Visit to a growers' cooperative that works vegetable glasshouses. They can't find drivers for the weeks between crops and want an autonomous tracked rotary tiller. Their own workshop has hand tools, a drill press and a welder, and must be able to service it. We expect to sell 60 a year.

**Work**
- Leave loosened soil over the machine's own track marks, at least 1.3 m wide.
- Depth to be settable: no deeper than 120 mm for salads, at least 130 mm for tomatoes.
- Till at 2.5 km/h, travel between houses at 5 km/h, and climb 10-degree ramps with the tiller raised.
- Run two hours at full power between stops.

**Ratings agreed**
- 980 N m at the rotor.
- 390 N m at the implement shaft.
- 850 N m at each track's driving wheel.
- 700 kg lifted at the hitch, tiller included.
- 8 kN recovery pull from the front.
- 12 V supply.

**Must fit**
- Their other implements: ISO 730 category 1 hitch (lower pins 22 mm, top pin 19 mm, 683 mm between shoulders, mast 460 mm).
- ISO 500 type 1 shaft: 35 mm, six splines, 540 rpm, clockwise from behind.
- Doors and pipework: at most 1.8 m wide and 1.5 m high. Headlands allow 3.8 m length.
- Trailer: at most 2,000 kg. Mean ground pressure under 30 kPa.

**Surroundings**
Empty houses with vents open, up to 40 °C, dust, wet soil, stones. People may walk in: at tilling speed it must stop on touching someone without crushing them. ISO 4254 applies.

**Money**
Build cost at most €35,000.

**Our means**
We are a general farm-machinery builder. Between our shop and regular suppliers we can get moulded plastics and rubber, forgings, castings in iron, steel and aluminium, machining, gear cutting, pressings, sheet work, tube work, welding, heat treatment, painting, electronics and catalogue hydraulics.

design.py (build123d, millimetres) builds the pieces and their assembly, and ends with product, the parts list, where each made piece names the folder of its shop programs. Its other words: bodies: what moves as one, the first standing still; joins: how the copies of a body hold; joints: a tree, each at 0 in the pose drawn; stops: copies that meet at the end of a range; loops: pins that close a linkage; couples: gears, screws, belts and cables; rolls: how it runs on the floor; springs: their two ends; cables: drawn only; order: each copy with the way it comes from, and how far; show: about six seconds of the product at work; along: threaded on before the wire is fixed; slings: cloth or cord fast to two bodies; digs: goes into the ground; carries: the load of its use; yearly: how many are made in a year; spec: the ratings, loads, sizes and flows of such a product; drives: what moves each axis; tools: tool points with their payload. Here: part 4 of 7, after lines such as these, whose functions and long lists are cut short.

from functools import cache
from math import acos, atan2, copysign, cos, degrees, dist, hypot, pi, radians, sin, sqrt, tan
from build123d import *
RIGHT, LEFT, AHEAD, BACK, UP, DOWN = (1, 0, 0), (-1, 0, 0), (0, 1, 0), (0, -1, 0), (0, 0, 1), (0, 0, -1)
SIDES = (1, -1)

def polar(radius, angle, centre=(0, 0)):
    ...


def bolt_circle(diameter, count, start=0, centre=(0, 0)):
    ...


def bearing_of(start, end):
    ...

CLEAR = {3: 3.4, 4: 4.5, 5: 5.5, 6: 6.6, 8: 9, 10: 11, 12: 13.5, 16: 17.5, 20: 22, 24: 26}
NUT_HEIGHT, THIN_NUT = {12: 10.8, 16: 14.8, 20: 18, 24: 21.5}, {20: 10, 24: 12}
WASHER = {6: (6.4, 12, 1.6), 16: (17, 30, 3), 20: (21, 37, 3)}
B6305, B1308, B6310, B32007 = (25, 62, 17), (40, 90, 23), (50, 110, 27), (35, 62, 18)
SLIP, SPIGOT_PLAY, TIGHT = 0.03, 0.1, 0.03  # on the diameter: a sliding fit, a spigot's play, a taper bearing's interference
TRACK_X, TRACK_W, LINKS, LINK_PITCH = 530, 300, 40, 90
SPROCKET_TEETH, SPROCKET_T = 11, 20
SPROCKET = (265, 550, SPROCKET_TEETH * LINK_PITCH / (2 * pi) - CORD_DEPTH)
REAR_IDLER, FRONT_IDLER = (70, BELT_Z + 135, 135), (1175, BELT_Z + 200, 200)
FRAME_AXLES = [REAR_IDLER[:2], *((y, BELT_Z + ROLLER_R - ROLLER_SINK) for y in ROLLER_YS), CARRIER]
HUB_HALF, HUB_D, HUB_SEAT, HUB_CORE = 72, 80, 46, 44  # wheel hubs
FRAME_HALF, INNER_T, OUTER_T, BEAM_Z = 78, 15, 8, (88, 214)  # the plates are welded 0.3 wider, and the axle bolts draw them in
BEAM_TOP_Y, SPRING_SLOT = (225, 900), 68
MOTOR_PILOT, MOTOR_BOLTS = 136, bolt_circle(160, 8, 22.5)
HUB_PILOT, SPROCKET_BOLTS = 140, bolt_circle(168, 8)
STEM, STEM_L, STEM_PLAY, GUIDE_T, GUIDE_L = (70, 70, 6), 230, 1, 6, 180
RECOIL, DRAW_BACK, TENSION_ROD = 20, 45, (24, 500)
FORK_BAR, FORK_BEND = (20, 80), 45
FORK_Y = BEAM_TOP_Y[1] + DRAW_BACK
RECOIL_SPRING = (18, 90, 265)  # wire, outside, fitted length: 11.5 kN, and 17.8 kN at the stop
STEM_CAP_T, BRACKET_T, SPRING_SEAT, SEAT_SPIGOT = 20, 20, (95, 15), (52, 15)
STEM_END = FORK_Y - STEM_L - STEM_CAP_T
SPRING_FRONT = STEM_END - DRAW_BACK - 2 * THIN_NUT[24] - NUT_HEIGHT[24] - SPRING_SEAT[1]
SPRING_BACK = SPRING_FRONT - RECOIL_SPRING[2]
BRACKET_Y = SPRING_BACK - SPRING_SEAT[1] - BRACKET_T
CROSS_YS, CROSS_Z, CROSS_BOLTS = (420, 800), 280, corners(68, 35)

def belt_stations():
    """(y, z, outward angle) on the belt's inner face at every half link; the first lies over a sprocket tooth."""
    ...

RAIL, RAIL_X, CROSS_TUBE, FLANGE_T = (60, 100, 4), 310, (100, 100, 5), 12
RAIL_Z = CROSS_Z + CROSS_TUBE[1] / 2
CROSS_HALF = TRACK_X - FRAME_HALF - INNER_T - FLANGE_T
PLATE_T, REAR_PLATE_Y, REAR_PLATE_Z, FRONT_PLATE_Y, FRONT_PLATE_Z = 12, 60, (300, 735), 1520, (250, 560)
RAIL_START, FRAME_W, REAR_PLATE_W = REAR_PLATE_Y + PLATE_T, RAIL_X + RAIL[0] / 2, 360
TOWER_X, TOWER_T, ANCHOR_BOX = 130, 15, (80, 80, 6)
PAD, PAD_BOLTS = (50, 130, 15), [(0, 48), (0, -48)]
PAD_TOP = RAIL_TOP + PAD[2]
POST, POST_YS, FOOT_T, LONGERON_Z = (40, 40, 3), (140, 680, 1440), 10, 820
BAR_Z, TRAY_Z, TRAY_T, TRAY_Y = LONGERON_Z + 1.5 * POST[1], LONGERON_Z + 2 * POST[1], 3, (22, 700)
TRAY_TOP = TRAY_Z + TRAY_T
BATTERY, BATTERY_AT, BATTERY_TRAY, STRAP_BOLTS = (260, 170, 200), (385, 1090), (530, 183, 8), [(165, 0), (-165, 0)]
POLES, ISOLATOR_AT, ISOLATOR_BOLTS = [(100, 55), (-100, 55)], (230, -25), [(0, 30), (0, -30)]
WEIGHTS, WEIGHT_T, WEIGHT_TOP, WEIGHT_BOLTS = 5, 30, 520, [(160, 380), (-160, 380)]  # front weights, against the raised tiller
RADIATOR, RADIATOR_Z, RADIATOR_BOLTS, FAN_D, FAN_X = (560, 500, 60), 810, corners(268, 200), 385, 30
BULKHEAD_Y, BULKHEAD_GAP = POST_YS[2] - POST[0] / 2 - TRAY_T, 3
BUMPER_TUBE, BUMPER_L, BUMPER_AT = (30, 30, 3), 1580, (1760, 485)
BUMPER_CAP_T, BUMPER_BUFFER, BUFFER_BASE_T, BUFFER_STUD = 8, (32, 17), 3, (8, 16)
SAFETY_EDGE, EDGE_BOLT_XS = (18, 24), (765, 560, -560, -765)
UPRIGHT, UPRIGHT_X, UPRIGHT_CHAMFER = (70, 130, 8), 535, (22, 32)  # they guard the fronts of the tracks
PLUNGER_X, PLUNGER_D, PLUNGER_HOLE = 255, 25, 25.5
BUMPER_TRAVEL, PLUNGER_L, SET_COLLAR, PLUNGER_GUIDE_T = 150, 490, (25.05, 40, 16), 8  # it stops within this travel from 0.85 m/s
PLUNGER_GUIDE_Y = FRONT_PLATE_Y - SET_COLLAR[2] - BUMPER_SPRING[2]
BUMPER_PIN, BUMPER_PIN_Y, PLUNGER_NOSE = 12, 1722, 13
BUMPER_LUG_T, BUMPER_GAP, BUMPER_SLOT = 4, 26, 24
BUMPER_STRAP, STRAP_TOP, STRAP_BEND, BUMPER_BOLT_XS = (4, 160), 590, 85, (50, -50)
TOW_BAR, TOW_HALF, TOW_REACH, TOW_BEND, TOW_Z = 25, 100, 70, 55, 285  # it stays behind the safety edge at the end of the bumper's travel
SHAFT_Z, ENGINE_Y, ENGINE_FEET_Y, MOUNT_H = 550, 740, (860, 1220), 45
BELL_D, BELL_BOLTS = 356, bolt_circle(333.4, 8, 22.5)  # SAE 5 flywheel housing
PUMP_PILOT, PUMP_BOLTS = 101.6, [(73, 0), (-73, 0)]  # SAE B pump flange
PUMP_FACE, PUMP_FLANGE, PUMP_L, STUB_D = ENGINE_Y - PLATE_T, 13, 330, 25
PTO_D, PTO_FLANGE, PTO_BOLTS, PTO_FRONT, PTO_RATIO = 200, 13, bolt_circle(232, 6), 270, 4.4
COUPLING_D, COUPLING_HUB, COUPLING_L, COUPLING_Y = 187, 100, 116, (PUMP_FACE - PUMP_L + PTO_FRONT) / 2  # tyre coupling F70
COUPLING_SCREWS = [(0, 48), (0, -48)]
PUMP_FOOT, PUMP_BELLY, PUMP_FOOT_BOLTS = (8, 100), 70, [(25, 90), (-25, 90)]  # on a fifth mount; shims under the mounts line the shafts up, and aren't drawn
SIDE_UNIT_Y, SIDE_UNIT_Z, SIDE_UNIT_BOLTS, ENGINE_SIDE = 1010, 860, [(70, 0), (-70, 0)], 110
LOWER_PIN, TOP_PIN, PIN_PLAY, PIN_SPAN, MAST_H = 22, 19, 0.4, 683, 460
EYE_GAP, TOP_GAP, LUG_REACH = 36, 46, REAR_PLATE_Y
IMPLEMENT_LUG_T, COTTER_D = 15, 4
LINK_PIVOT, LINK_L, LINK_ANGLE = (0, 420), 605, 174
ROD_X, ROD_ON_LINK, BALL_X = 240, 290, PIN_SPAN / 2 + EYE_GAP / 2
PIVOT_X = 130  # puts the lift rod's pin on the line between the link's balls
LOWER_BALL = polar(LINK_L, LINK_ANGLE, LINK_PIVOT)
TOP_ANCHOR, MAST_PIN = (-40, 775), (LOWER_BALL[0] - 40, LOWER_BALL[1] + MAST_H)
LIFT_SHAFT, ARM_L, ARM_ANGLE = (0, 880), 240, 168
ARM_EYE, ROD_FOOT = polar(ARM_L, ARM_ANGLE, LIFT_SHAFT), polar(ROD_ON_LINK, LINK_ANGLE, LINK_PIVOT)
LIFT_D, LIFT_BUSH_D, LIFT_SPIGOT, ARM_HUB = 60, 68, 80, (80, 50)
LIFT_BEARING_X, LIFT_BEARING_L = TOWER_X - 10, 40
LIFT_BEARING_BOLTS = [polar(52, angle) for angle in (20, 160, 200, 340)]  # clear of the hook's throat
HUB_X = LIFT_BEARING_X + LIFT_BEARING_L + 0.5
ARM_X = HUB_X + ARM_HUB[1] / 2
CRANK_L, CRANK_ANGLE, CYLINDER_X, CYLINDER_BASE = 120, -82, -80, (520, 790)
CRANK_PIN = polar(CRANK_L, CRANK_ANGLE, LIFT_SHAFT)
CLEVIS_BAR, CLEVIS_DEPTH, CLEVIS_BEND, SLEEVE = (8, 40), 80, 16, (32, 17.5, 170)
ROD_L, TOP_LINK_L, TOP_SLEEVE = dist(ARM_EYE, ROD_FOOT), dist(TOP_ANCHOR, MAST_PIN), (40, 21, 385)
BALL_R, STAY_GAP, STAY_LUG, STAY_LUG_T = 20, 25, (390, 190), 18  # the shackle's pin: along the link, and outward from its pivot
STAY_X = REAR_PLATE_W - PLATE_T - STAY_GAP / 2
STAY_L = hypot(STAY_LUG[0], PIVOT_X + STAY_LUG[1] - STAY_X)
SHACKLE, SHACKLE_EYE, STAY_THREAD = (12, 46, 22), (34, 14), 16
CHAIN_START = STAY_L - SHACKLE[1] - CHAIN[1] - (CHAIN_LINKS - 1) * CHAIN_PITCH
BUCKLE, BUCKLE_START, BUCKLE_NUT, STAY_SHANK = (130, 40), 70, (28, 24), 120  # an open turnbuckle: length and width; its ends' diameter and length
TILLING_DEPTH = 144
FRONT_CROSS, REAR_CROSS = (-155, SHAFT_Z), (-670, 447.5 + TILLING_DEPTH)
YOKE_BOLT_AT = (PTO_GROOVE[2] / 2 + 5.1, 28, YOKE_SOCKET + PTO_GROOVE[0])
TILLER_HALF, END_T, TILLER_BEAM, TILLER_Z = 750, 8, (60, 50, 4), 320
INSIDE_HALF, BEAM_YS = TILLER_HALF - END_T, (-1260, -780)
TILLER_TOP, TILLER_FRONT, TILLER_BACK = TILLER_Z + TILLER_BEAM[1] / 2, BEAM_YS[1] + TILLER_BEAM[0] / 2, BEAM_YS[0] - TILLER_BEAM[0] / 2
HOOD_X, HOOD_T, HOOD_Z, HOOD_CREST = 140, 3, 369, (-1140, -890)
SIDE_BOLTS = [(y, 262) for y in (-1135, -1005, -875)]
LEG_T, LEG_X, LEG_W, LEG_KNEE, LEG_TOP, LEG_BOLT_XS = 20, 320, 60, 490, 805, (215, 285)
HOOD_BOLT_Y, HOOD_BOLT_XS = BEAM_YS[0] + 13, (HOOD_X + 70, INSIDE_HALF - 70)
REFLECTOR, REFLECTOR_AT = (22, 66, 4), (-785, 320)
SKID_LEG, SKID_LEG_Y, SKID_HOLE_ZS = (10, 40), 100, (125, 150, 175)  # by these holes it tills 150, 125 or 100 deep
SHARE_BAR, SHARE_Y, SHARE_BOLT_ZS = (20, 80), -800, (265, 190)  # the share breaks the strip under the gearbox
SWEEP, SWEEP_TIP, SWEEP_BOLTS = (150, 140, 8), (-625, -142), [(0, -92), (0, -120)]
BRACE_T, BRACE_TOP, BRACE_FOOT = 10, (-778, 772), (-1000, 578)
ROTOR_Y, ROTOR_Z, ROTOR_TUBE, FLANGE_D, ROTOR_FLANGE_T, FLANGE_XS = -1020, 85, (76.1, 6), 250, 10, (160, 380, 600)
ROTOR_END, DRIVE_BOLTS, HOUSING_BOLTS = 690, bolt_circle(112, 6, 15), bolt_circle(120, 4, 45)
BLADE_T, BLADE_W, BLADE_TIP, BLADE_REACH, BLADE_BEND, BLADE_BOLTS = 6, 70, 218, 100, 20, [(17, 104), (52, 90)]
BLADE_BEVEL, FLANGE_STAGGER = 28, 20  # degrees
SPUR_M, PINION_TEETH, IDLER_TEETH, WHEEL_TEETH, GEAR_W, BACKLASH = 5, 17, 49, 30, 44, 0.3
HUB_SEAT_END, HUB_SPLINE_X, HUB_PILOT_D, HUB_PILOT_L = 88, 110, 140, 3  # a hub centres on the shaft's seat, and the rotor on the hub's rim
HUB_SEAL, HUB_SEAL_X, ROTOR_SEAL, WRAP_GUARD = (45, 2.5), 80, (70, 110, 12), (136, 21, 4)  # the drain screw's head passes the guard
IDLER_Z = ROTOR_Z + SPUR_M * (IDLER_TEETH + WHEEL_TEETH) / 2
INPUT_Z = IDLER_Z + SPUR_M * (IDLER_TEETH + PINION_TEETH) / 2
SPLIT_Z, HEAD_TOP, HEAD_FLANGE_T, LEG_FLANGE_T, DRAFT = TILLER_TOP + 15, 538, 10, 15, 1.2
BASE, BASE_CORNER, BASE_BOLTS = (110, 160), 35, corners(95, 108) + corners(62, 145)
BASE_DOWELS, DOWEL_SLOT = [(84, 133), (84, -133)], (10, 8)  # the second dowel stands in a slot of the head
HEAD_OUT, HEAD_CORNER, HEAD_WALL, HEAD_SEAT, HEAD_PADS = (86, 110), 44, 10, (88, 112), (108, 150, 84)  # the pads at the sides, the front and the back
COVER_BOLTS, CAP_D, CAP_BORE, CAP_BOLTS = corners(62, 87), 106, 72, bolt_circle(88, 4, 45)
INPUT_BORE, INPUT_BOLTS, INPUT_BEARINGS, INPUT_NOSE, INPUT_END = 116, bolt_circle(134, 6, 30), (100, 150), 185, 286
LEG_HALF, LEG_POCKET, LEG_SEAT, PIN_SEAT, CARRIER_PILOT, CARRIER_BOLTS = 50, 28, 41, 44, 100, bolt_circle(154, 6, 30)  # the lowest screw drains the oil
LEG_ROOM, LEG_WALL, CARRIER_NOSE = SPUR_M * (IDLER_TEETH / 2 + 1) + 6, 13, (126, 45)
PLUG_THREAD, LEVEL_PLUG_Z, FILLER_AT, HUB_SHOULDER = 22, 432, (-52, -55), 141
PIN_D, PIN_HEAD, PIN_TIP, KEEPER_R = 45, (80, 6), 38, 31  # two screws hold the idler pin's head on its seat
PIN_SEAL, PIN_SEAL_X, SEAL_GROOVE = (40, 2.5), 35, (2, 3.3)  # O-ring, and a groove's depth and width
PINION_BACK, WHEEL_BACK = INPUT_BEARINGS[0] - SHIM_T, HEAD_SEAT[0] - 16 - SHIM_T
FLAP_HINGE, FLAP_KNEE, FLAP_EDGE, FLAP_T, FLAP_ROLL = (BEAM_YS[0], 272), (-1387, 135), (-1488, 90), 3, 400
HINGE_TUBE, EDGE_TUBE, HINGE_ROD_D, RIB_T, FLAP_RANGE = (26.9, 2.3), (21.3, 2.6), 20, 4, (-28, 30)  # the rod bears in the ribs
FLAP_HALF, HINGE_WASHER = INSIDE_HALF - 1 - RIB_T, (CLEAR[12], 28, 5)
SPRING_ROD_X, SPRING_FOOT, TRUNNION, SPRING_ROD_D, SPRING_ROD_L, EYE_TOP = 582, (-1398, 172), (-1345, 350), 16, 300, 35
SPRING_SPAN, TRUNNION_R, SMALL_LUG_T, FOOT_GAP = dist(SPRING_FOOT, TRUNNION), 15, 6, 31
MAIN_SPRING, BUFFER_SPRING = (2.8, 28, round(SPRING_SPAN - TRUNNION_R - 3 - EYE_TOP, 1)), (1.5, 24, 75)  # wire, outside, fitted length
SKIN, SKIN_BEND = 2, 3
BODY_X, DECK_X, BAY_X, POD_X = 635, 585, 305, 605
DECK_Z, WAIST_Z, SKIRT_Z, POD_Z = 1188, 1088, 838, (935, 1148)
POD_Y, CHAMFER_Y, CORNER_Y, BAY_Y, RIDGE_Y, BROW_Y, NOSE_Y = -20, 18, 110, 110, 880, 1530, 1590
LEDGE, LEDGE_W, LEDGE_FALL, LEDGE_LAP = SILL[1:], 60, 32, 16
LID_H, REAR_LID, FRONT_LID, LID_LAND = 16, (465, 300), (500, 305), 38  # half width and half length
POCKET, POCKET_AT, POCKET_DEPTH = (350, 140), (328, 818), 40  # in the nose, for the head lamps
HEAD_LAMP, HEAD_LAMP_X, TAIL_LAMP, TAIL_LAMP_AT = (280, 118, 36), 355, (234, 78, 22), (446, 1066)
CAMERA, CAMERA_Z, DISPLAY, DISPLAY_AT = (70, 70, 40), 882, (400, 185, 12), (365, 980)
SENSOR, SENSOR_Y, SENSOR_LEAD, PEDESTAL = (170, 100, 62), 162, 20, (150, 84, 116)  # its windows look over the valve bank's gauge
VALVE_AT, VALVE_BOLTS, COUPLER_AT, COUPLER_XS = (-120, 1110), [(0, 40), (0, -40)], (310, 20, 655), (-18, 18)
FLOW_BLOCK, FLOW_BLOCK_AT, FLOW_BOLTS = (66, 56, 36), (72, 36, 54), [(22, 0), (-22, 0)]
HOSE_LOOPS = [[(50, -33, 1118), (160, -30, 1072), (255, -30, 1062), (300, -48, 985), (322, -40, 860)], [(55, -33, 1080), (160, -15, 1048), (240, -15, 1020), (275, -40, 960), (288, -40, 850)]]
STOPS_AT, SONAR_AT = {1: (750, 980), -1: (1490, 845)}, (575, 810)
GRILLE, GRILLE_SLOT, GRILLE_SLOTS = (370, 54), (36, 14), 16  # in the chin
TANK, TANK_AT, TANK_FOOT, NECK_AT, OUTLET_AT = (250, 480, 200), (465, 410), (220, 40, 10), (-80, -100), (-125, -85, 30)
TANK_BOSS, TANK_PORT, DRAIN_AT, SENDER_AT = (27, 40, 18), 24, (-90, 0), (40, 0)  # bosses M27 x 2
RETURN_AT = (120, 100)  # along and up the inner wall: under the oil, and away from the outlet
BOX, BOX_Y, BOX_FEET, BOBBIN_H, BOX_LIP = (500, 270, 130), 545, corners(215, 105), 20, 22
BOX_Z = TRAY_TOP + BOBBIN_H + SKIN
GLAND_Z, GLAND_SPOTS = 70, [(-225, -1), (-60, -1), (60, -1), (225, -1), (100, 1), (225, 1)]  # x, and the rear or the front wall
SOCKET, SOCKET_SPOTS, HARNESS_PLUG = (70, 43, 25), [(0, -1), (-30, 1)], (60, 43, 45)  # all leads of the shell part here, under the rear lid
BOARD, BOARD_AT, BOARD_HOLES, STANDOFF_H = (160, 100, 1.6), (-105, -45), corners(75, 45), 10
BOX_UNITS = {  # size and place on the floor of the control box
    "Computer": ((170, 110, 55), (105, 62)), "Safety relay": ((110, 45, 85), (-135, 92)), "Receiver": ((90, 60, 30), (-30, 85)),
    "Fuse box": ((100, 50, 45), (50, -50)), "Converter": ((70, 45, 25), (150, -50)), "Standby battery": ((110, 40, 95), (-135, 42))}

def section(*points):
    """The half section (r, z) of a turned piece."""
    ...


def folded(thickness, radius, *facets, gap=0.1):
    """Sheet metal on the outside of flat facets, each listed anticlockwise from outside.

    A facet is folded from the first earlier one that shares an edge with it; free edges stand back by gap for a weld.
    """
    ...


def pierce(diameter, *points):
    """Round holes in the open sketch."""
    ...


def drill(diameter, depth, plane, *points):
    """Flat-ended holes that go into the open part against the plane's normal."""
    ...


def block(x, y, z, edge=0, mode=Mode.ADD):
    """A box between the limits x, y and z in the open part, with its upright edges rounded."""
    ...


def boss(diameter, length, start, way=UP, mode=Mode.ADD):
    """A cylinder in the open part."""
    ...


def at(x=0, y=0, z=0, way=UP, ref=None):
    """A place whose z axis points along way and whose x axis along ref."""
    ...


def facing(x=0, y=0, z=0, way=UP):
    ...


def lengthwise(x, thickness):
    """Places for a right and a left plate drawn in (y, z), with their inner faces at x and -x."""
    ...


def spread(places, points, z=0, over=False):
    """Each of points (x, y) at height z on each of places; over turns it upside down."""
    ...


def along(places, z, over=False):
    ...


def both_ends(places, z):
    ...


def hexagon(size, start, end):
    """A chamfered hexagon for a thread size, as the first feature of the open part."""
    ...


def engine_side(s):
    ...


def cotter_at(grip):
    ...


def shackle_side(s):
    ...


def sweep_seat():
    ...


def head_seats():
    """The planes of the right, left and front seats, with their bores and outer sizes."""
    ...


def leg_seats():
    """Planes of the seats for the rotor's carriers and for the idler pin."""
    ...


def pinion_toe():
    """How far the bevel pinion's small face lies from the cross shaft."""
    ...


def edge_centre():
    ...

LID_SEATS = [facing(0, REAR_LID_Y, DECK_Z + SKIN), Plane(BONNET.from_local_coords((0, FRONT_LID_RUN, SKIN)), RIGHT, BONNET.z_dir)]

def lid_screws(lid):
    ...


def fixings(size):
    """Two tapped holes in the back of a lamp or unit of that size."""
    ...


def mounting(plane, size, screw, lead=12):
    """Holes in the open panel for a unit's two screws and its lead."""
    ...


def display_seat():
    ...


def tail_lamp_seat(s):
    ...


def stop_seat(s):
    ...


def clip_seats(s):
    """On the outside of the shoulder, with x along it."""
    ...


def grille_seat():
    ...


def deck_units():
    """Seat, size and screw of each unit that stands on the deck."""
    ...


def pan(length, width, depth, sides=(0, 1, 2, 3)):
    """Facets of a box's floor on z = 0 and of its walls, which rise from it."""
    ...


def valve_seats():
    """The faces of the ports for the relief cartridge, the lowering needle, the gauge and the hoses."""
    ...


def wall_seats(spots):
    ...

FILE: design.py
def make_control_box():
    """z = 0 is the inner face of its floor."""
    # Its corners and its lid's are welded shut; the beads aren't drawn
    with BuildPart() as box:
        add(folded(SKIN, SKIN_BEND, *pan(*BOX)))
        drill(CLEAR[6], SKIN, facing(), *BOX_FEET)
        drill(4.2, SKIN, facing(*BOARD_AT), *BOARD_HOLES)
        for size, centre in BOX_UNITS.values():
            drill(CLEAR[5], SKIN, facing(*centre), *fixings(size))
        for seat in wall_seats(GLAND_SPOTS):
            drill(22.5, SKIN, seat)
        for seat in wall_seats(SOCKET_SPOTS):
            mounting(seat, SOCKET, 5, 24)
        for s in SIDES:
            drill(8.7, SKIN, facing(s * (BOX[0] / 2 + SKIN), 0, BOX[2] - 11, (s, 0, 0)), (80, 0), (-80, 0))
    return box.part


def make_box_lid():
    """Lies upside down, and laps over the box."""
    length, width = BOX[0] + 2 * SKIN + 0.6, BOX[1] + 2 * SKIN + 0.6
    with BuildPart() as lid:
        add(folded(SKIN, SKIN_BEND, *pan(length, width, BOX_LIP + 4)))
        for s in SIDES:
            drill(CLEAR[6], SKIN, facing(s * (length / 2 + SKIN), 0, 13.6, (s, 0, 0)), (80, 0), (-80, 0))
    return lid.part


def make_lid_seal():
    """Lies in the upturned lid, and is squeezed by a third on the box's rim."""
    with BuildPart() as seal:
        block(*((-size / 2 - SKIN, size / 2 + SKIN) for size in BOX[:2]), (0, 4), 4)
        fillet(seal.edges().group_by(Axis.Z)[0], SKIN_BEND)
        block(*((8 - size / 2, size / 2 - 8) for size in BOX[:2]), (0, 4), 4, Mode.SUBTRACT)
    return seal.part


def make_gland():
    """z = 0 is the wall's outer face."""
    with BuildPart() as gland:
        hexagon(22, 0, 20)
        boss(22, 12, (0, 0, -12))
        boss(15, 32, (0, 0, -12), mode=Mode.SUBTRACT)
    return gland.part


def make_harness_plug():
    """z = 0 is the face of its socket."""
    width, depth, height = HARNESS_PLUG
    with BuildPart() as hood:
        block((-width / 2, width / 2), (-depth / 2, depth / 2), (0, height - 14), 6)
        fillet(hood.edges().group_by(Axis.Z)[-1], 4)
        boss(30, height, (0, 0, 0))
    return hood.part


def make_grommet(hole, wall):
    """z = 0 is one face of the wall."""
    radius = hole / 2
    with BuildPart() as grommet:
        revolve(section((radius - 4, -wall - 2), (radius + 3, -wall - 2), (radius + 3, -wall), (radius, -wall), (radius, 0), (radius + 3, 0), (radius + 3, 2), (radius - 4, 2)), Axis.Z)
    return grommet.part


def make_clinch_nut():
    with BuildPart() as nut:
        revolve(section((3, -0.9), (4.35, -0.9), (4.35, 0), (5.5, 0), (5.5, 4), (3, 4)), Axis.Z)
    return nut.part


def make_board():
    with BuildPart() as board:
        with BuildSketch():
            Rectangle(*BOARD[:2])
            pierce(3.2, *BOARD_HOLES)
        extrude(amount=BOARD[2])
    return board.part


PLACES = {}

# Tracks: the right side's copies come first
WHEEL_SPOTS = [*FRAME_AXLES, FRONT_IDLER[:2]]
WHEELS = [at(s * TRACK_X, y, z, RIGHT) for s in SIDES for y, z in WHEEL_SPOTS]
WHEEL_KINDS = 2 * ["Rear idler", *5 * ["Roller"], "Front idler"]
WHEEL_GRIPS = [FORK_BAR[0] if kind == "Front idler" else OUTER_T if (k < len(WHEEL_SPOTS)) == outward else INNER_T for k, kind in enumerate(WHEEL_KINDS) for outward in (True, False)]
MOTORS = [at(s * (TRACK_X - FRAME_HALF), *SPROCKET[:2], (s, 0, 0)) for s in SIDES]
HUBS = [motor * Rot(0, 0, s * belt_stations()[0][2]) for motor, s in zip(MOTORS, SIDES)]
TENSIONERS = [at(s * TRACK_X, 0, FRONT_IDLER[1], AHEAD) for s in SIDES]
CAGE_ENDS = [end for rod in TENSIONERS for end in along([rod], BRACKET_Y, over=True) + along([rod], SPRING_FRONT + SPRING_SEAT[1])]
PLACES |= {kind: [wheel for wheel, k in zip(WHEELS, WHEEL_KINDS) if k == kind] for kind in WHEEL_KINDS}

PLACES |= {
    "Track": [at(s * TRACK_X, way=RIGHT) for s in SIDES],
    "Inner track plate": lengthwise(TRACK_X - FRAME_HALF - INNER_T, INNER_T),
    "Outer track plate": lengthwise(TRACK_X + FRAME_HALF, OUTER_T),
    "Track beam top": [at(s * TRACK_X, 0, BEAM_Z[1] - OUTER_T) for s in SIDES],
    "Tensioner guide": along(TENSIONERS, BEAM_TOP_Y[1], over=True),
    "Spring bracket": along(TENSIONERS, BRACKET_Y),
    "Idler fork": [at(s * TRACK_X, *FRONT_IDLER[:2]) for s in SIDES],
    "Fork stem": along(TENSIONERS, FORK_Y - STEM_L),
    "Stem cap": along(TENSIONERS, STEM_END),
    "Tension rod": along(TENSIONERS, BRACKET_Y - 40 + TENSION_ROD[1]),
    "Recoil spring": along(TENSIONERS, SPRING_BACK),
    "Spring seat": both_ends(along(TENSIONERS, SPRING_BACK + RECOIL_SPRING[2] / 2), -RECOIL_SPRING[2] / 2),
    "Stop tube": along(TENSIONERS, SPRING_BACK + SEAT_SPIGOT[1]),
    "Tension nut": CAGE_ENDS,
    "Tension lock nut": along(CAGE_ENDS, NUT_HEIGHT[24]),
    "Stem lock nut": along(TENSIONERS, STEM_END, over=True),
    "Wheel axle": WHEELS,
    "Wheel bearing inner": both_ends(WHEELS, HUB_SEAT),
    "Wheel bearing outer": both_ends(WHEELS, HUB_SEAT),
    "Wheel collar": both_ends(WHEELS, HUB_SEAT + B6305[2]),
    "Wheel seal": both_ends(WHEELS, HUB_SEAT + B6305[2] + 1),
    "Axle bolt": [end * Pos(0, 0, grip) for end, grip in zip(both_ends(WHEELS, FRAME_HALF), WHEEL_GRIPS)],
    "Track motor": MOTORS,
    "Track motor hub": HUBS,
    "Motor bolt": spread(MOTORS, MOTOR_BOLTS, -INNER_T, over=True),
    "Sprocket": along(HUBS, FRAME_HALF - SPROCKET_T / 2),
    "Sprocket bolt": spread(HUBS, SPROCKET_BOLTS, FRAME_HALF + SPROCKET_T / 2),
}

# Frames and power train
CROSS_ENDS = [at(s * CROSS_HALF, y, CROSS_Z, (s, 0, 0)) for s in SIDES for y in CROSS_YS]
POST_FEET = [at(s * RAIL_X, y, PAD_TOP) for s in SIDES for y in POST_YS]
MOUNTS = [*(at(s * RAIL_X, y, PAD_TOP) for s in SIDES for y in ENGINE_FEET_Y), at(0, CROSS_YS[0], RAIL_Z + PAD[2], UP, AHEAD)]
PUMP_FEET = [at(0, CROSS_YS[0], RAIL_Z + PAD[2] + MOUNT_H)]
BAR_ENDS = [at(s * BODY_X, y, BAR_Z, (s, 0, 0)) for y in POST_YS for s in SIDES]
BUMPER_SEATS = along([at(x, y, BUMPER_AT[1], way) for y, way in ((FRONT_PLATE_Y + PLATE_T, AHEAD), (BUMPER_AT[0] - BUMPER_TUBE[0] / 2, BACK)) for x in BUMPER_BOLT_XS], BUMPER_STRAP[0])
PLUNGERS = [at(s * PLUNGER_X, 0, BUMPER_AT[1], AHEAD) for s in SIDES]
BUMPER_EYES = [at(s * PLUNGER_X, BUMPER_PIN_Y, BUMPER_AT[1], (0, 0, s), (s, 0, 0)) for s in SIDES]
BUMPER_ENDS = [at(s * BUMPER_L / 2, *BUMPER_AT, (s, 0, 0)) for s in SIDES]
EDGE_SEATS = [at(x, BUMPER_AT[0] - BUMPER_TUBE[0] / 2, BUMPER_AT[1], BACK) for x in EDGE_BOLT_XS]
SET_COLLARS = [rod * Pos(0, 0, y) for rod in PLUNGERS for y in (FRONT_PLATE_Y - SET_COLLAR[2], FRONT_PLATE_Y + PLATE_T + BUMPER_TRAVEL)]
BATTERY_SEAT = [at(*BATTERY_AT, LONGERON_Z + POST[1] + BATTERY_TRAY[2], UP, AHEAD)]
RADIATOR_SEAT = [at(0, BULKHEAD_Y, RADIATOR_Z, BACK)]
WEIGHT_SEATS = spread([at(y=FRONT_PLATE_Y, way=BACK)], WEIGHT_BOLTS)
CRANK_AXIS = [at(0, 0, SHAFT_Z, AHEAD)]
SIDE_UNITS = [Pos(0, ENGINE_Y, SHAFT_Z) * engine_side(s).location for s in SIDES]
PLACES |= {
    "Rail": [at(s * RAIL_X, RAIL_START, RAIL_Z + RAIL[1] / 2, AHEAD) for s in SIDES],
    "Cross tube": [at(-CROSS_HALF, y, CROSS_Z, RIGHT) for y in CROSS_YS],
    "Cross flange": CROSS_ENDS,
    "Track unit bolt": spread(CROSS_ENDS, CROSS_BOLTS, over=True),
    "Rear plate": [at(y=RAIL_START, way=BACK)],
    "Front plate": [at(y=FRONT_PLATE_Y + PLATE_T, way=BACK)],
    "Tower": lengthwise(TOWER_X, TOWER_T),
    "Anchor box": [at(-TOWER_X, CYLINDER_BASE[0] + LUG_REACH + ANCHOR_BOX[0] / 2, CYLINDER_BASE[1], RIGHT)],
    "Link lug": [*(at(CYLINDER_X + s * EYE_GAP / 2, *CYLINDER_BASE, (s, 0, 0)) for s in SIDES),
                 *(at(side * x + s * gap / 2, *LINK_PIVOT, (s, 0, 0)) for side in SIDES for x, gap in ((PIVOT_X, EYE_GAP), (STAY_X, STAY_GAP)) for s in SIDES)],
    "Top lug": lengthwise(TOP_GAP / 2, PLATE_T),
    "Pad": along(POST_FEET[:3] + MOUNTS[:2] + POST_FEET[3:] + MOUNTS[2:], -PAD[2]),
    "Battery tray": along(BATTERY_SEAT, -BATTERY_TRAY[2]),
    "Battery stop": [BATTERY_SEAT[0] * at(0, s * (BATTERY[1] / 2 + 0.5), 10, (0, s, 0)) for s in SIDES],
    "Battery": BATTERY_SEAT,
    "Battery strap": BATTERY_SEAT,
    "Strap bolt": spread(BATTERY_SEAT, STRAP_BOLTS, 3),
    "Battery switch": spread(BATTERY_SEAT, [ISOLATOR_AT]),
    "Battery switch bolt": spread(spread(BATTERY_SEAT, [ISOLATOR_AT]), ISOLATOR_BOLTS, -BATTERY_TRAY[2], over=True),
    "Tow loop": [at(0, FRONT_PLATE_Y + PLATE_T, TOW_Z)],
    "Front weight": [at(y=FRONT_PLATE_Y - k * WEIGHT_T, way=BACK) for k in range(WEIGHTS)],
    "Weight bolt": along(WEIGHT_SEATS, -PLATE_T, over=True),
    "Weight washer": along(WEIGHT_SEATS, WEIGHTS * WEIGHT_T),
    "Weight nut": along(WEIGHT_SEATS, WEIGHTS * WEIGHT_T + WASHER[20][2]),
    "Plunger guide": [at(s * PLUNGER_X, PLUNGER_GUIDE_Y - PLUNGER_GUIDE_T / 2, BUMPER_AT[1], (0, -s, 0), (s, 0, 0)) for s in SIDES],
    "Plunger": along(PLUNGERS, BUMPER_PIN_Y),
    "Set collar": SET_COLLARS,
    "Bumper spring": along(PLUNGERS, PLUNGER_GUIDE_Y),
    "Bumper strap": [at()],
    "Bumper bar": [at(-BUMPER_L / 2, *BUMPER_AT, RIGHT)],
    "Bumper lug": [eye * Pos(0, 0, z) for eye in BUMPER_EYES for z in (BUMPER_GAP / 2, -BUMPER_GAP / 2 - BUMPER_LUG_T)],
    "Bumper pin": [at(s * PLUNGER_X, BUMPER_PIN_Y, BUMPER_AT[1] + BUMPER_GAP / 2 + BUMPER_LUG_T) for s in SIDES],
    "Bumper upright": [at(s * UPRIGHT_X, BUMPER_AT[0], BUMPER_AT[1] + BUMPER_TUBE[1] / 2, (0, -s, 0), (s, 0, 0)) for s in SIDES],
    "Bumper cap": BUMPER_ENDS,
    "Buffer base": along(BUMPER_ENDS, BUMPER_CAP_T),
    "Bumper buffer": along(BUMPER_ENDS, BUMPER_CAP_T + BUFFER_BASE_T),
    "Safety edge": [at(0, BUMPER_AT[0] + BUMPER_TUBE[0] / 2, BUMPER_AT[1], AHEAD)],
    "Edge washer": EDGE_SEATS,
    "Edge bolt": along(EDGE_SEATS, WASHER[6][2]),
    "Bumper bolt": along(BUMPER_SEATS, WASHER[6][2]),
    "Bumper washer": BUMPER_SEATS,
    "Post foot": POST_FEET,
    "Post": along(POST_FEET, FOOT_T),
    "Foot bolt": spread(POST_FEET, PAD_BOLTS, FOOT_T),
    "Longeron": [at(s * RAIL_X, POST_YS[0] - POST[0] / 2, LONGERON_Z + POST[1] / 2, AHEAD) for s in SIDES],
    "Cross bar": [at(8 - BODY_X, y, BAR_Z, RIGHT) for y in POST_YS],
    "Bar cap": along(BAR_ENDS, -8),
    "Tray": [at()],
    "Bay panel": [at()],
    "Cowl": [at(0, BAY_Y, TRAY_TOP)],
    "Bulkhead": [at(y=BULKHEAD_Y + TRAY_T, way=BACK)],
    "Radiator": RADIATOR_SEAT,
    "Radiator bolt": spread(RADIATOR_SEAT, RADIATOR_BOLTS, -TRAY_T, over=True),
    "Engine mount": MOUNTS,
    "Mount bolt": spread(MOUNTS, PAD_BOLTS, FOOT_T),
    "Engine": [at(0, ENGINE_Y, SHAFT_Z)],
    "Flywheel": along(CRANK_AXIS, ENGINE_Y),
    "Engine bolt": along(MOUNTS[:4], MOUNT_H + 14),
    "Air cleaner": SIDE_UNITS[:1],
    "Silencer": SIDE_UNITS[1:],
    "Canister bolt": spread(SIDE_UNITS, SIDE_UNIT_BOLTS, 8),
    "Pump plate": along(CRANK_AXIS, PUMP_FACE),
    "Bell bolt": spread(CRANK_AXIS, BELL_BOLTS, PUMP_FACE, over=True),
    "Pump": along(CRANK_AXIS, PUMP_FACE),
    "Pump shaft": along(CRANK_AXIS, PUMP_FACE),
    "Pump bolt": spread(CRANK_AXIS, PUMP_BOLTS, PUMP_FACE - PUMP_FLANGE, over=True),
    "Pump foot": PUMP_FEET,
    "Tail mount bolt": along(PUMP_FEET, PUMP_FOOT[0]),
    "Pump foot bolt": spread([at(0, CROSS_YS[0], SHAFT_Z - PUMP_BELLY)], PUMP_FOOT_BOLTS, -PUMP_FOOT[0], over=True),
    "Coupling": along(CRANK_AXIS, COUPLING_Y),
    "Set screw": [*(at(0, COUPLING_Y + y, SHAFT_Z + (STUB_D - SLIP) / 2 + 12) for _, y in COUPLING_SCREWS),
                  *(collar * at(0, -PLUNGER_D / 2 - 12, SET_COLLAR[2] / 2, BACK) for collar in SET_COLLARS)],
    "PTO gearbox": CRANK_AXIS,
    "PTO input": CRANK_AXIS,
    "PTO stub": CRANK_AXIS,
    "PTO bolt": spread(CRANK_AXIS, PTO_BOLTS, REAR_PLATE_Y - PTO_FLANGE, over=True),
}

# Hitch


def heading(start, end):
    """The direction from one (y, z) point to another."""
    return (0, *polar(1, bearing_of(start, end)))


def pin_at(x, point, grip, way=RIGHT):
    """A pin through a joint whose middle is at x; its head lies toward way."""
    return at(x + way[0] * grip / 2, *point, way, UP)


ARMS = [at(s * ARM_X, *LIFT_SHAFT, (s, 0, 0), heading(LIFT_SHAFT, ARM_EYE)) for s in SIDES]
LIFT_BEARINGS = [at(s * LIFT_BEARING_X, *LIFT_SHAFT, (s, 0, 0), (0, s, 0)) for s in SIDES]
LOWER_LINKS = [at(s * PIVOT_X, *LINK_PIVOT, (s, 0, 0), heading(LINK_PIVOT, LOWER_BALL)) for s in SIDES]
LINK_EYES = [link * Pos(*p) for link in LOWER_LINKS for p in ((0, 0, 0), (LINK_L, 0, BALL_X - PIVOT_X))]
LIFT_RODS = [at(s * ROD_X, *ROD_FOOT, heading(ROD_FOOT, ARM_EYE)) * Pos(0, 0, ROD_L / 2) for s in SIDES]
TOP_LINK = [at(0, *TOP_ANCHOR, heading(TOP_ANCHOR, MAST_PIN), RIGHT) * Pos(0, 0, TOP_LINK_L / 2) * Rot(0, 0, 70)]
TOP_EYES = [at(0, *a, RIGHT, heading(a, b)) for a, b in ((TOP_ANCHOR, MAST_PIN), (MAST_PIN, TOP_ANCHOR))]
STAY_ENDS = [(Vector(s * STAY_X, *LINK_PIVOT), (link * Pos(STAY_LUG[0], 0, STAY_LUG[1])).position) for s, link in zip(SIDES, LOWER_LINKS)]
LINK_UP = Vector(0, *polar(1, LINK_ANGLE - 90))
STAYS = [Location(Plane(a, LINK_UP, b - a)) for a, b in STAY_ENDS]
SHACKLES = along(STAYS, STAY_L - SHACKLE[1])
ROD_GRIP, LUG_GRIP, TOP_GRIP = EYE_GAP + 2 * CLEVIS_BAR[0], EYE_GAP + 2 * PLATE_T, TOP_GAP + 2 * PLATE_T
STAY_GRIP, IMPLEMENT_GRIP = STAY_GAP + 2 * PLATE_T, EYE_GAP + 2 * IMPLEMENT_LUG_T
GRIPS = {"Rod pin": ROD_GRIP, "Top pin": TOP_GRIP, "Pivot pin": LUG_GRIP, "Stabiliser pin": STAY_GRIP, "Bumper pin": BUMPER_GAP + 2 * BUMPER_LUG_T}
CLIPPED = {"Small circlip": ("Rod pin", "Top pin"), "Pin circlip": ("Pivot pin", "Stabiliser pin"), "Bumper circlip": ("Bumper pin",)}
CARDAN_WAY = heading(FRONT_CROSS, REAR_CROSS)
CARDAN_UP = (0, CARDAN_WAY[2], -CARDAN_WAY[1])
PLACES |= {
    "Lift shaft": [at(0, *LIFT_SHAFT, RIGHT, heading(LIFT_SHAFT, ARM_EYE))],
    "Crank": [at(CYLINDER_X + s * EYE_GAP / 2, *LIFT_SHAFT, (s, 0, 0), heading(LIFT_SHAFT, CRANK_PIN)) for s in SIDES],
    "Lift bearing": [at(s * LIFT_BEARING_X, *LIFT_SHAFT, (s, 0, 0), (0, s, 0)) for s in SIDES],
    "Lift bush": LIFT_BEARINGS,
    "Lift bearing bolt": spread(LIFT_BEARINGS, LIFT_BEARING_BOLTS, TOWER_X + TOWER_T + 10 - LIFT_BEARING_X),
    "Lift arm": ARMS,
    "End washer": along(ARMS, HUB_X + ARM_HUB[1] - ARM_X),
    "End bolt": along(ARMS, HUB_X + ARM_HUB[1] + 6 - ARM_X),
    "Cylinder barrel": [at(CYLINDER_X, *CYLINDER_BASE, heading(CYLINDER_BASE, CRANK_PIN), RIGHT)],
    "Cylinder rod": [at(CYLINDER_X, *CRANK_PIN, heading(CRANK_PIN, CYLINDER_BASE), RIGHT)],
    "Lower link": LOWER_LINKS,
    "Link ball seat": LINK_EYES,
    "Link ball": LINK_EYES,
    "Clevis": [end * Rot(90, 0, 0) for end in both_ends(LIFT_RODS, ROD_L / 2)],
    "Left-hand stud": both_ends(LIFT_RODS, ROD_L / 2 - CLEVIS_DEPTH)[0::2],
    "Rod stud": both_ends(LIFT_RODS, ROD_L / 2 - CLEVIS_DEPTH)[1::2],
    "Sleeve": LIFT_RODS,
    "Sleeve nut": along([rod * Rot(180, 0, 0) for rod in LIFT_RODS], SLEEVE[2] / 2),
    "Stabiliser end": [Location(Plane(a, b - a, (b - a).cross(LINK_UP))) for a, b in STAY_ENDS],
    "Stabiliser ball": [at(*a, RIGHT) for a, _ in STAY_ENDS],
    "Turnbuckle": [stay * Pos(0, 0, BUCKLE_START) * Rot(0, 0, 25 * s) for stay, s in zip(STAYS, SIDES)],
    "Ring bolt": along(STAYS, CHAIN_START),
    "Chain": along(STAYS, CHAIN_START),
    "Shackle": SHACKLES,
    "Shackle pin": [shackle * shackle_side(1).location for shackle in SHACKLES],
    "Top sleeve": TOP_LINK,
    "Top link nut": along(TOP_LINK, TOP_SLEEVE[2] / 2),
    "Top link end": TOP_EYES,
    "Top link ball": TOP_EYES,
    "Rod pin": [pin_at(s * ROD_X, point, ROD_GRIP, (s * out, 0, 0)) for point, out in ((ARM_EYE, 1), (ROD_FOOT, -1)) for s in SIDES],
    "Implement pin": [at(s * (PIN_SPAN / 2 - IMPLEMENT_LUG_T), *LOWER_BALL, (-s, 0, 0), UP) for s in SIDES],
    "Mast pin": [pin_at(0, MAST_PIN, TOP_GRIP, LEFT)],
    "Top pin": [pin_at(0, TOP_ANCHOR, TOP_GRIP, LEFT)],
    "Pivot pin": [*(pin_at(s * PIVOT_X, LINK_PIVOT, LUG_GRIP, (s, 0, 0)) for s in SIDES), *(pin_at(CYLINDER_X, point, LUG_GRIP) for point in (CYLINDER_BASE, CRANK_PIN))],
    "Stabiliser pin": [pin_at(s * STAY_X, LINK_PIVOT, STAY_GRIP, (-s, 0, 0)) for s in SIDES],
    "Tractor yoke": [at(0, *FRONT_CROSS, AHEAD)],
    "Cardan cross": [at(0, *point, CARDAN_WAY) for point in (FRONT_CROSS, REAR_CROSS)],
    "Cardan tube": [at(0, *FRONT_CROSS, CARDAN_WAY, CARDAN_UP)],
    "Cardan bar": [at(0, *REAR_CROSS, heading(REAR_CROSS, FRONT_CROSS), CARDAN_UP)],
    "Clutch yoke": [at(0, *REAR_CROSS, BACK)],
}
PLACES |= {clip: [place for name in pins for place in along(PLACES[name], -GRIPS[name] - 0.35, over=True)] for clip, pins in CLIPPED.items()}
PLACES["Spring cotter"] = along(PLACES["Implement pin"], cotter_at(IMPLEMENT_GRIP))
PLACES["Mast cotter"] = along(PLACES["Mast pin"], cotter_at(TOP_GRIP))
PLACES["Yoke bolt"] = [place * at(*YOKE_BOLT_AT, AHEAD) for place in PLACES["Tractor yoke"] + PLACES["Clutch yoke"]]

# Tiller
GEARBOX = at(0, ROTOR_Y, SPLIT_Z)
CROSS_SHAFT, IDLER, ROTOR = (at(0, ROTOR_Y, z, RIGHT, UP) * Rot(0, 0, mesh) for z, mesh in ((INPUT_Z, 0), (IDLER_Z, 0), (ROTOR_Z, 180 / WHEEL_TEETH)))
CAP_SEATS = [GEARBOX * seat.location for seat, _, _ in head_seats()[:2]]
INPUT_CARRIER = [at(0, ROTOR_Y, INPUT_Z, AHEAD)]
CARRIER_SEATS = [GEARBOX * seat.location for seat in leg_seats()[0]]
ROTOR_HALVES = both_ends([ROTOR], 0)
HOUSINGS = [at(s * TILLER_HALF, ROTOR_Y, ROTOR_Z, (-s, 0, 0)) for s in SIDES]
FLANGES = [ROTOR * Pos(0, 0, s * (x + ROTOR_FLANGE_T / 2)) * Rot(0, 0, FLANGE_STAGGER * k + 75 - 15 * s) for s in SIDES for k, x in enumerate(FLANGE_XS)]
BLADES = {hand: [flange * Rot(0, 0, 120 * k + 60 * (hand < 0)) * Pos(0, 0, hand * ROTOR_FLANGE_T / 2) for flange in FLANGES for k in range(3)] for hand in SIDES}
SPRING_RODS = [at(s * SPRING_ROD_X, *SPRING_FOOT, heading(SPRING_FOOT, TRUNNION), RIGHT) for s in SIDES]
BUFFER_START = SPRING_SPAN + TRUNNION_R + 3
HINGE_ENDS = [at(s * TILLER_HALF, *FLAP_HINGE, (s, 0, 0)) for s in SIDES]
SIDE_PLATES = lengthwise(TILLER_HALF, END_T)
SKID_SEATS = [at(s * TILLER_HALF, ROTOR_Y + end * SKID_LEG_Y, SKID_HOLE_ZS[0], (s, 0, 0)) for s in SIDES for end in SIDES]
SHARE_SEATS = [at(0, SHARE_Y, z, RIGHT) for z in SHARE_BOLT_ZS]
LEG_SEATS = [at(s * x, TILLER_FRONT - TILLER_BEAM[0], TILLER_Z, BACK) for s in SIDES for x in LEG_BOLT_XS]
BRACE_SEATS = [at(s * TOP_GRIP / 2, *p, (s, 0, 0)) for s in SIDES for p in (BRACE_TOP, BRACE_FOOT)]
TILLER = {
    "Rear beam": [at(-INSIDE_HALF, BEAM_YS[0], TILLER_Z, RIGHT)],
    "Front beam": [at(-INSIDE_HALF, BEAM_YS[1], TILLER_Z, RIGHT)],
    "End plate": lengthwise(INSIDE_HALF, END_T),
    "Mount plate": [at(0, ROTOR_Y, TILLER_TOP - 10)],
    "Hood": lengthwise(HOOD_X, INSIDE_HALF - HOOD_X),
    "Hood bolt": [at(s * x, HOOD_BOLT_Y, TILLER_TOP + HOOD_T) for s in SIDES for x in HOOD_BOLT_XS],
    "Hood cheek": lengthwise(HOOD_X - HOOD_T, HOOD_T),
    "Hitch lug": lengthwise(PIN_SPAN / 2 - IMPLEMENT_LUG_T, IMPLEMENT_LUG_T) + lengthwise(PIN_SPAN / 2 + EYE_GAP, IMPLEMENT_LUG_T),
    "Trunnion lug": lengthwise(SPRING_ROD_X - 20 - SMALL_LUG_T, SMALL_LUG_T) + lengthwise(SPRING_ROD_X + 20, SMALL_LUG_T),
    "Reflector": [at(s * TILLER_HALF, *REFLECTOR_AT, (s, 0, 0)) for s in SIDES],
    "Side plate": SIDE_PLATES,
    "Skid": [at(s * TILLER_HALF, way=RIGHT) for s in SIDES],
    "Skid leg": spread(lengthwise(TILLER_HALF - SKID_LEG[0], SKID_LEG[0]), [(ROTOR_Y + end * SKID_LEG_Y, 0) for end in SIDES]),
    "Skid bolt": along(SKID_SEATS, END_T),
    "Skid nut": along(SKID_SEATS, -SKID_LEG[0], over=True),
    "Share cheek": lengthwise(SHARE_BAR[0] / 2, BRACE_T),
    "Share shank": [at()],
    "Share bolt": along(SHARE_SEATS, SHARE_BAR[0] / 2 + BRACE_T),
    "Share nut": along(SHARE_SEATS, -SHARE_BAR[0] / 2 - BRACE_T, over=True),
    "Sweep": [sweep_seat().location],
    "Sweep bolt": spread([sweep_seat().location], SWEEP_BOLTS, SWEEP[2]),
    "Side bolt": [at(s * INSIDE_HALF, *p, (-s, 0, 0)) for s in SIDES for p in SIDE_BOLTS],
    "Side nut": [at(s * (TILLER_HALF + END_T), *p, (s, 0, 0)) for s in SIDES for p in SIDE_BOLTS],
    "Headstock leg": [at(y=TILLER_FRONT + LEG_T, way=BACK), at(y=TILLER_FRONT, way=AHEAD, ref=LEFT)],
    "Mast plate": lengthwise(TOP_GAP / 2, PLATE_T),
    "Beam sleeve": along(LEG_SEATS, -TILLER_BEAM[0]),
    "Mast washer": LEG_SEATS + BRACE_SEATS,
    "Leg bolt": along(LEG_SEATS, WASHER[16][2]),
    "Leg nut": along(LEG_SEATS, -TILLER_BEAM[0] - LEG_T, over=True),
    "Brace": lengthwise(TOP_GAP / 2 - BRACE_T, BRACE_T),
    "Brace spacer": [at(BRACE_T - TOP_GAP / 2, *p, RIGHT) for p in (BRACE_TOP, BRACE_FOOT)],
    "Cover ear": lengthwise(TOP_GAP / 2, PLATE_T),
    "Brace bolt": along(BRACE_SEATS[:2], WASHER[16][2]),
    "Brace nut": along(BRACE_SEATS[2:], WASHER[16][2]),
    "Gearbox head": [GEARBOX],
    "Gearbox leg": [GEARBOX],
    "Gearbox dowel": spread([GEARBOX], BASE_DOWELS, -14),
    "Gearbox bolt": spread([GEARBOX], BASE_BOLTS, HEAD_FLANGE_T),
    "Gearbox cover": [at(0, ROTOR_Y, HEAD_TOP)],
    "Cover bolt": spread([at(0, ROTOR_Y, HEAD_TOP)], COVER_BOLTS, 10),
    "Level plug": [at(0, ROTOR_Y - HEAD_SEAT[1], LEVEL_PLUG_Z, BACK)],
    "Breather plug": [at(FILLER_AT[0], ROTOR_Y + FILLER_AT[1], HEAD_TOP + 10)],
    "Bearing cap": CAP_SEATS,
    "Cap bolt": spread(CAP_SEATS, CAP_BOLTS, 12),
    "Input carrier": INPUT_CARRIER,
    "Input screw": spread(INPUT_CARRIER, INPUT_BOLTS, HEAD_SEAT[1] + 12),
    "Input shaft": INPUT_CARRIER,
    "Input seal": along(INPUT_CARRIER, INPUT_NOSE - 10),
    "Bevel pinion": INPUT_CARRIER,
    "Circlip": [*along(INPUT_CARRIER, round(pinion_toe(), 1) - 1.6), *along(INPUT_CARRIER, INPUT_BEARINGS[1] + B32007[2])],
    "Cross shaft": [CROSS_SHAFT],
    "Bevel wheel": [CROSS_SHAFT],
    "Shim": [*along(INPUT_CARRIER, PINION_BACK), *along([CROSS_SHAFT], WHEEL_BACK)],
    "Spur pinion": [CROSS_SHAFT],
    "Cross spacer": along([CROSS_SHAFT], -GEAR_W / 2, over=True),
    "Idler gear": [IDLER],
    "Idler pin": [IDLER],
    "Idler sleeve": [IDLER],
    "Idler bolt": along([IDLER], PIN_TIP + 2 + PIN_HEAD[1]),
    "Keeper screw": spread([IDLER], bolt_circle(2 * KEEPER_R, 2, 90), -PIN_SEAT - PIN_HEAD[1], over=True),
    "Pin seal": both_ends([IDLER], PIN_SEAL_X),
    "Idler spacer": [IDLER],
    "Rotor gear": [ROTOR * Rot(0, 0, 90)],  # a quarter turn is 7 splines and 7.5 teeth, which suits the idler's odd number
    "Rotor shaft": [ROTOR],
    "Rotor spacer": both_ends([ROTOR], GEAR_W / 2),
    "Rotor carrier": CARRIER_SEATS,
    "Carrier screw": spread(CARRIER_SEATS, CARRIER_BOLTS, 12),
    "Rotor bearing inner": both_ends([ROTOR], LEG_SEAT + 3),
    "Rotor bearing outer": both_ends([ROTOR], LEG_SEAT + 3),
    "Rotor seal": along(CARRIER_SEATS, 32),
    "Hub seal": both_ends([ROTOR], HUB_SEAL_X),
    "Drive hub": ROTOR_HALVES,
    "Wrap guard": along(ROTOR_HALVES, LEG_SEAT + CARRIER_NOSE[1] + 1),
    "Rotor tube": along(ROTOR_HALVES, FLANGE_XS[0] + HUB_PILOT_L),
    "Right drive flange": FLANGES[:1],
    "Left drive flange": FLANGES[3:4],
    "Blade flange": FLANGES[1:3] + FLANGES[4:],
    "Rotor stub": along(ROTOR_HALVES, ROTOR_END),
    "Drive bolt": spread(ROTOR_HALVES, DRIVE_BOLTS, FLANGE_XS[0] + ROTOR_FLANGE_T),
    "Right blade": BLADES[1],
    "Left blade": BLADES[-1],
    "Blade bolt": [*spread(BLADES[1], BLADE_BOLTS, BLADE_T), *spread(BLADES[-1], BLADE_BOLTS, -BLADE_T, over=True)],
    "Blade nut": [*spread(BLADES[1], BLADE_BOLTS, -ROTOR_FLANGE_T, over=True), *spread(BLADES[-1], BLADE_BOLTS, ROTOR_FLANGE_T)],
    "End housing": HOUSINGS,
    "Housing bolt": spread(HOUSINGS, HOUSING_BOLTS, -END_T, over=True),
    "End bearing inner": along(HOUSINGS, 5),
    "End bearing outer": along(HOUSINGS, 5),
    "End seal": along(HOUSINGS, 33),
    "Flap": [at(way=RIGHT)],
    "Hinge tube": [at(-FLAP_HALF, *FLAP_HINGE, RIGHT)],
    "Edge tube": [at(-FLAP_HALF, *edge_centre(), RIGHT)],
    "Flap rib": lengthwise(FLAP_HALF, RIB_T),
    "Flap lug": lengthwise(SPRING_ROD_X - FOOT_GAP / 2 - SMALL_LUG_T, SMALL_LUG_T) + lengthwise(SPRING_ROD_X + FOOT_GAP / 2, SMALL_LUG_T),
    "Hinge rod": [at(0, *FLAP_HINGE, RIGHT, UP)],
    "Hinge washer": HINGE_ENDS,
    "Hinge bolt": along(HINGE_ENDS, HINGE_WASHER[2]),
    "Trunnion": [at(s * SPRING_ROD_X, *TRUNNION, RIGHT, heading(SPRING_FOOT, TRUNNION)) for s in SIDES],
    "Rod eye": SPRING_RODS,
    "Spring rod": along(SPRING_RODS, EYE_TOP - 16 + SPRING_ROD_L),
    "Eye sleeve": [at(s * SPRING_ROD_X - FOOT_GAP / 2, *SPRING_FOOT, RIGHT) for s in SIDES],
    "Eye bolt": [at(s * (SPRING_ROD_X + FOOT_GAP / 2 + SMALL_LUG_T), *SPRING_FOOT, (s, 0, 0)) for s in SIDES],
    "Eye nut": [at(s * (SPRING_ROD_X - FOOT_GAP / 2 - SMALL_LUG_T), *SPRING_FOOT, (-s, 0, 0)) for s in SIDES],
    "Main spring": along(SPRING_RODS, EYE_TOP),
    "Buffer spring": along(SPRING_RODS, BUFFER_START),

    "Spring washer": [rod * Pos(0, 0, z) for rod in SPRING_RODS for z in (SPRING_SPAN - TRUNNION_R - 3, SPRING_SPAN + TRUNNION_R, BUFFER_START + BUFFER_SPRING[2])],
    "Spring nut": along(SPRING_RODS, BUFFER_START + BUFFER_SPRING[2] + 3),
}
TAPER_BEARINGS = [*(INPUT_CARRIER[0] * Pos(0, 0, y) for y in INPUT_BEARINGS), *both_ends([CROSS_SHAFT], HEAD_SEAT[0] - 16), *both_ends([IDLER], GEAR_W / 2 - B32007[2])]
TILLER |= {"Bearing cone": TAPER_BEARINGS, "Bearing cup": TAPER_BEARINGS, "End washer": along(ROTOR_HALVES, HUB_SHOULDER), "End bolt": along(ROTOR_HALVES, HUB_SHOULDER + 6)}
PLACES |= {name: PLACES.get(name, []) + [Pos(0, 0, TILLING_DEPTH) * place for place in places] for name, places in TILLER.items()}

# Body and electrics
LIDS = [seat.location * Pos(0, 0, LID_H - 0.1) * Rot(180, 0, 0) for seat in LID_SEATS]
LID_POSTS = [place for seat, lid in zip(LID_SEATS, (REAR_LID, FRONT_LID)) for place in spread([seat.location], lid_screws(lid))]
POCKETS = [at(s * POCKET_AT[0], NOSE_Y - POCKET_DEPTH + 0.1, POCKET_AT[1], AHEAD, (s, 0, 0)) for s in SIDES]
TANKS = [at(s * TANK_AT[0], TANK_AT[1], TRAY_TOP + TANK_FOOT[2] + SKIN, UP, (s, 0, 0)) for s in SIDES]
TANK_FEET = spread(TANKS, [(0, 200), (0, -200)], -SKIN - TANK_FOOT[2])
CONTROL_BOX = at(0, BOX_Y, BOX_Z)
LID_WALLS = [CONTROL_BOX * at(s * (BOX[0] / 2 + SKIN), y, BOX[2] - 11, (s, 0, 0)) for s in SIDES for y in (80, -80)]
STOP_BUTTONS = [stop_seat(s).location for s in SIDES]
SONARS = [at(s * SONAR_AT[0], NOSE_Y + SKIN, SONAR_AT[1], AHEAD) for s in SIDES]
CLIP_SEATS = [seat.location for s in SIDES for seat in clip_seats(s)]
GRILLE_POSTS = spread([grille_seat().location], fixings(GRILLE))
NECKS = spread(TANKS, [NECK_AT], TANK[2] + SKIN)
OUTLETS, RETURNS = ([tank * at(-TANK[0] / 2 - SKIN, *port, LEFT) for tank in TANKS] for port in (OUTLET_AT[1:], RETURN_AT))
DRAINS, SENDERS = spread(TANKS, [DRAIN_AT], -SKIN, over=True), spread(TANKS, [SENDER_AT], TANK[2] + SKIN)
GLANDS, SOCKETS = ([CONTROL_BOX * seat.location for seat in wall_seats(spots)] for spots in (GLAND_SPOTS, SOCKET_SPOTS))
COUPLERS = spread([at(*COUPLER_AT)], [(x, 0) for x in COUPLER_XS], 6)
VALVE_BANK = at(VALVE_AT[0], BAY_Y - SKIN, VALVE_AT[1], BACK)
VALVE_SEATS = [VALVE_BANK * seat.location for seat in valve_seats()]
FLOW_SEAT = [VALVE_BANK * at(*FLOW_BLOCK_AT, RIGHT)]
CLIPPED_RUN = [Vector(p) for p in HOSE_LOOPS[0][1:3]]
PLACES |= {
    "Right side": [at()], "Left side": [at()], "Right pod back": [at()], "Left pod back": [at()], "Deck": [at()], "Nose": [at()],
    "Lamp pocket": POCKETS,
    "Ledge": [at(s * (BODY_X + SKIN), *((a + b) / 2 for a, b in zip(*LEDGE)), heading(*LEDGE[::-s]), (s, 0, 0)) for s in SIDES],
    "Pedestal": [at(0, SENSOR_Y, DECK_Z + SKIN)],
    "Deck grommet": [at(0, SENSOR_Y, DECK_Z + SKIN)],
    "Body screw": along(BAR_ENDS, SKIN),
    "Rear lid": LIDS[:1],
    "Front lid": LIDS[1:],
    "Lid spacer": LID_POSTS,
    "Clinch nut": along(LID_POSTS + GRILLE_POSTS + LID_WALLS, -SKIN, over=True),
    "Lid screw": along(LID_POSTS, LID_H - 0.1 + SKIN),
    "Grille": [grille_seat().location],
    "Grille screw": along(GRILLE_POSTS, SKIN),
    "Cable clip": along(CLIP_SEATS, -SKIN, over=True),
    "Clip screw": CLIP_SEATS,
    "Head lamp": spread(POCKETS, [(HEAD_LAMP_X - POCKET_AT[0], 0)]),
    "Tail lamp": [tail_lamp_seat(s).location for s in SIDES],
    "Camera": [at(0, NOSE_Y + SKIN, CAMERA_Z, AHEAD)],
    "Display": [display_seat().location],
    "Beacon": [deck_units()[0][0].location],
    "Whip antenna": [deck_units()[1][0].location],
    "Satellite antenna": [unit[0].location for unit in deck_units()[2:]],
    "Sensor head": [at(0, SENSOR_Y, DECK_Z + SKIN + PEDESTAL[2])],
    "Stop button": STOP_BUTTONS,
    "Sonar": SONARS,
    "Panel nut": along(STOP_BUTTONS + SONARS + GLANDS, -SKIN, over=True) + along(COUPLERS, -6, over=True),
    "Valve bank": [VALVE_BANK],
    "Valve bolt": spread([VALVE_BANK], VALVE_BOLTS, -SKIN, over=True),
    "Relief cartridge": VALVE_SEATS[:1],
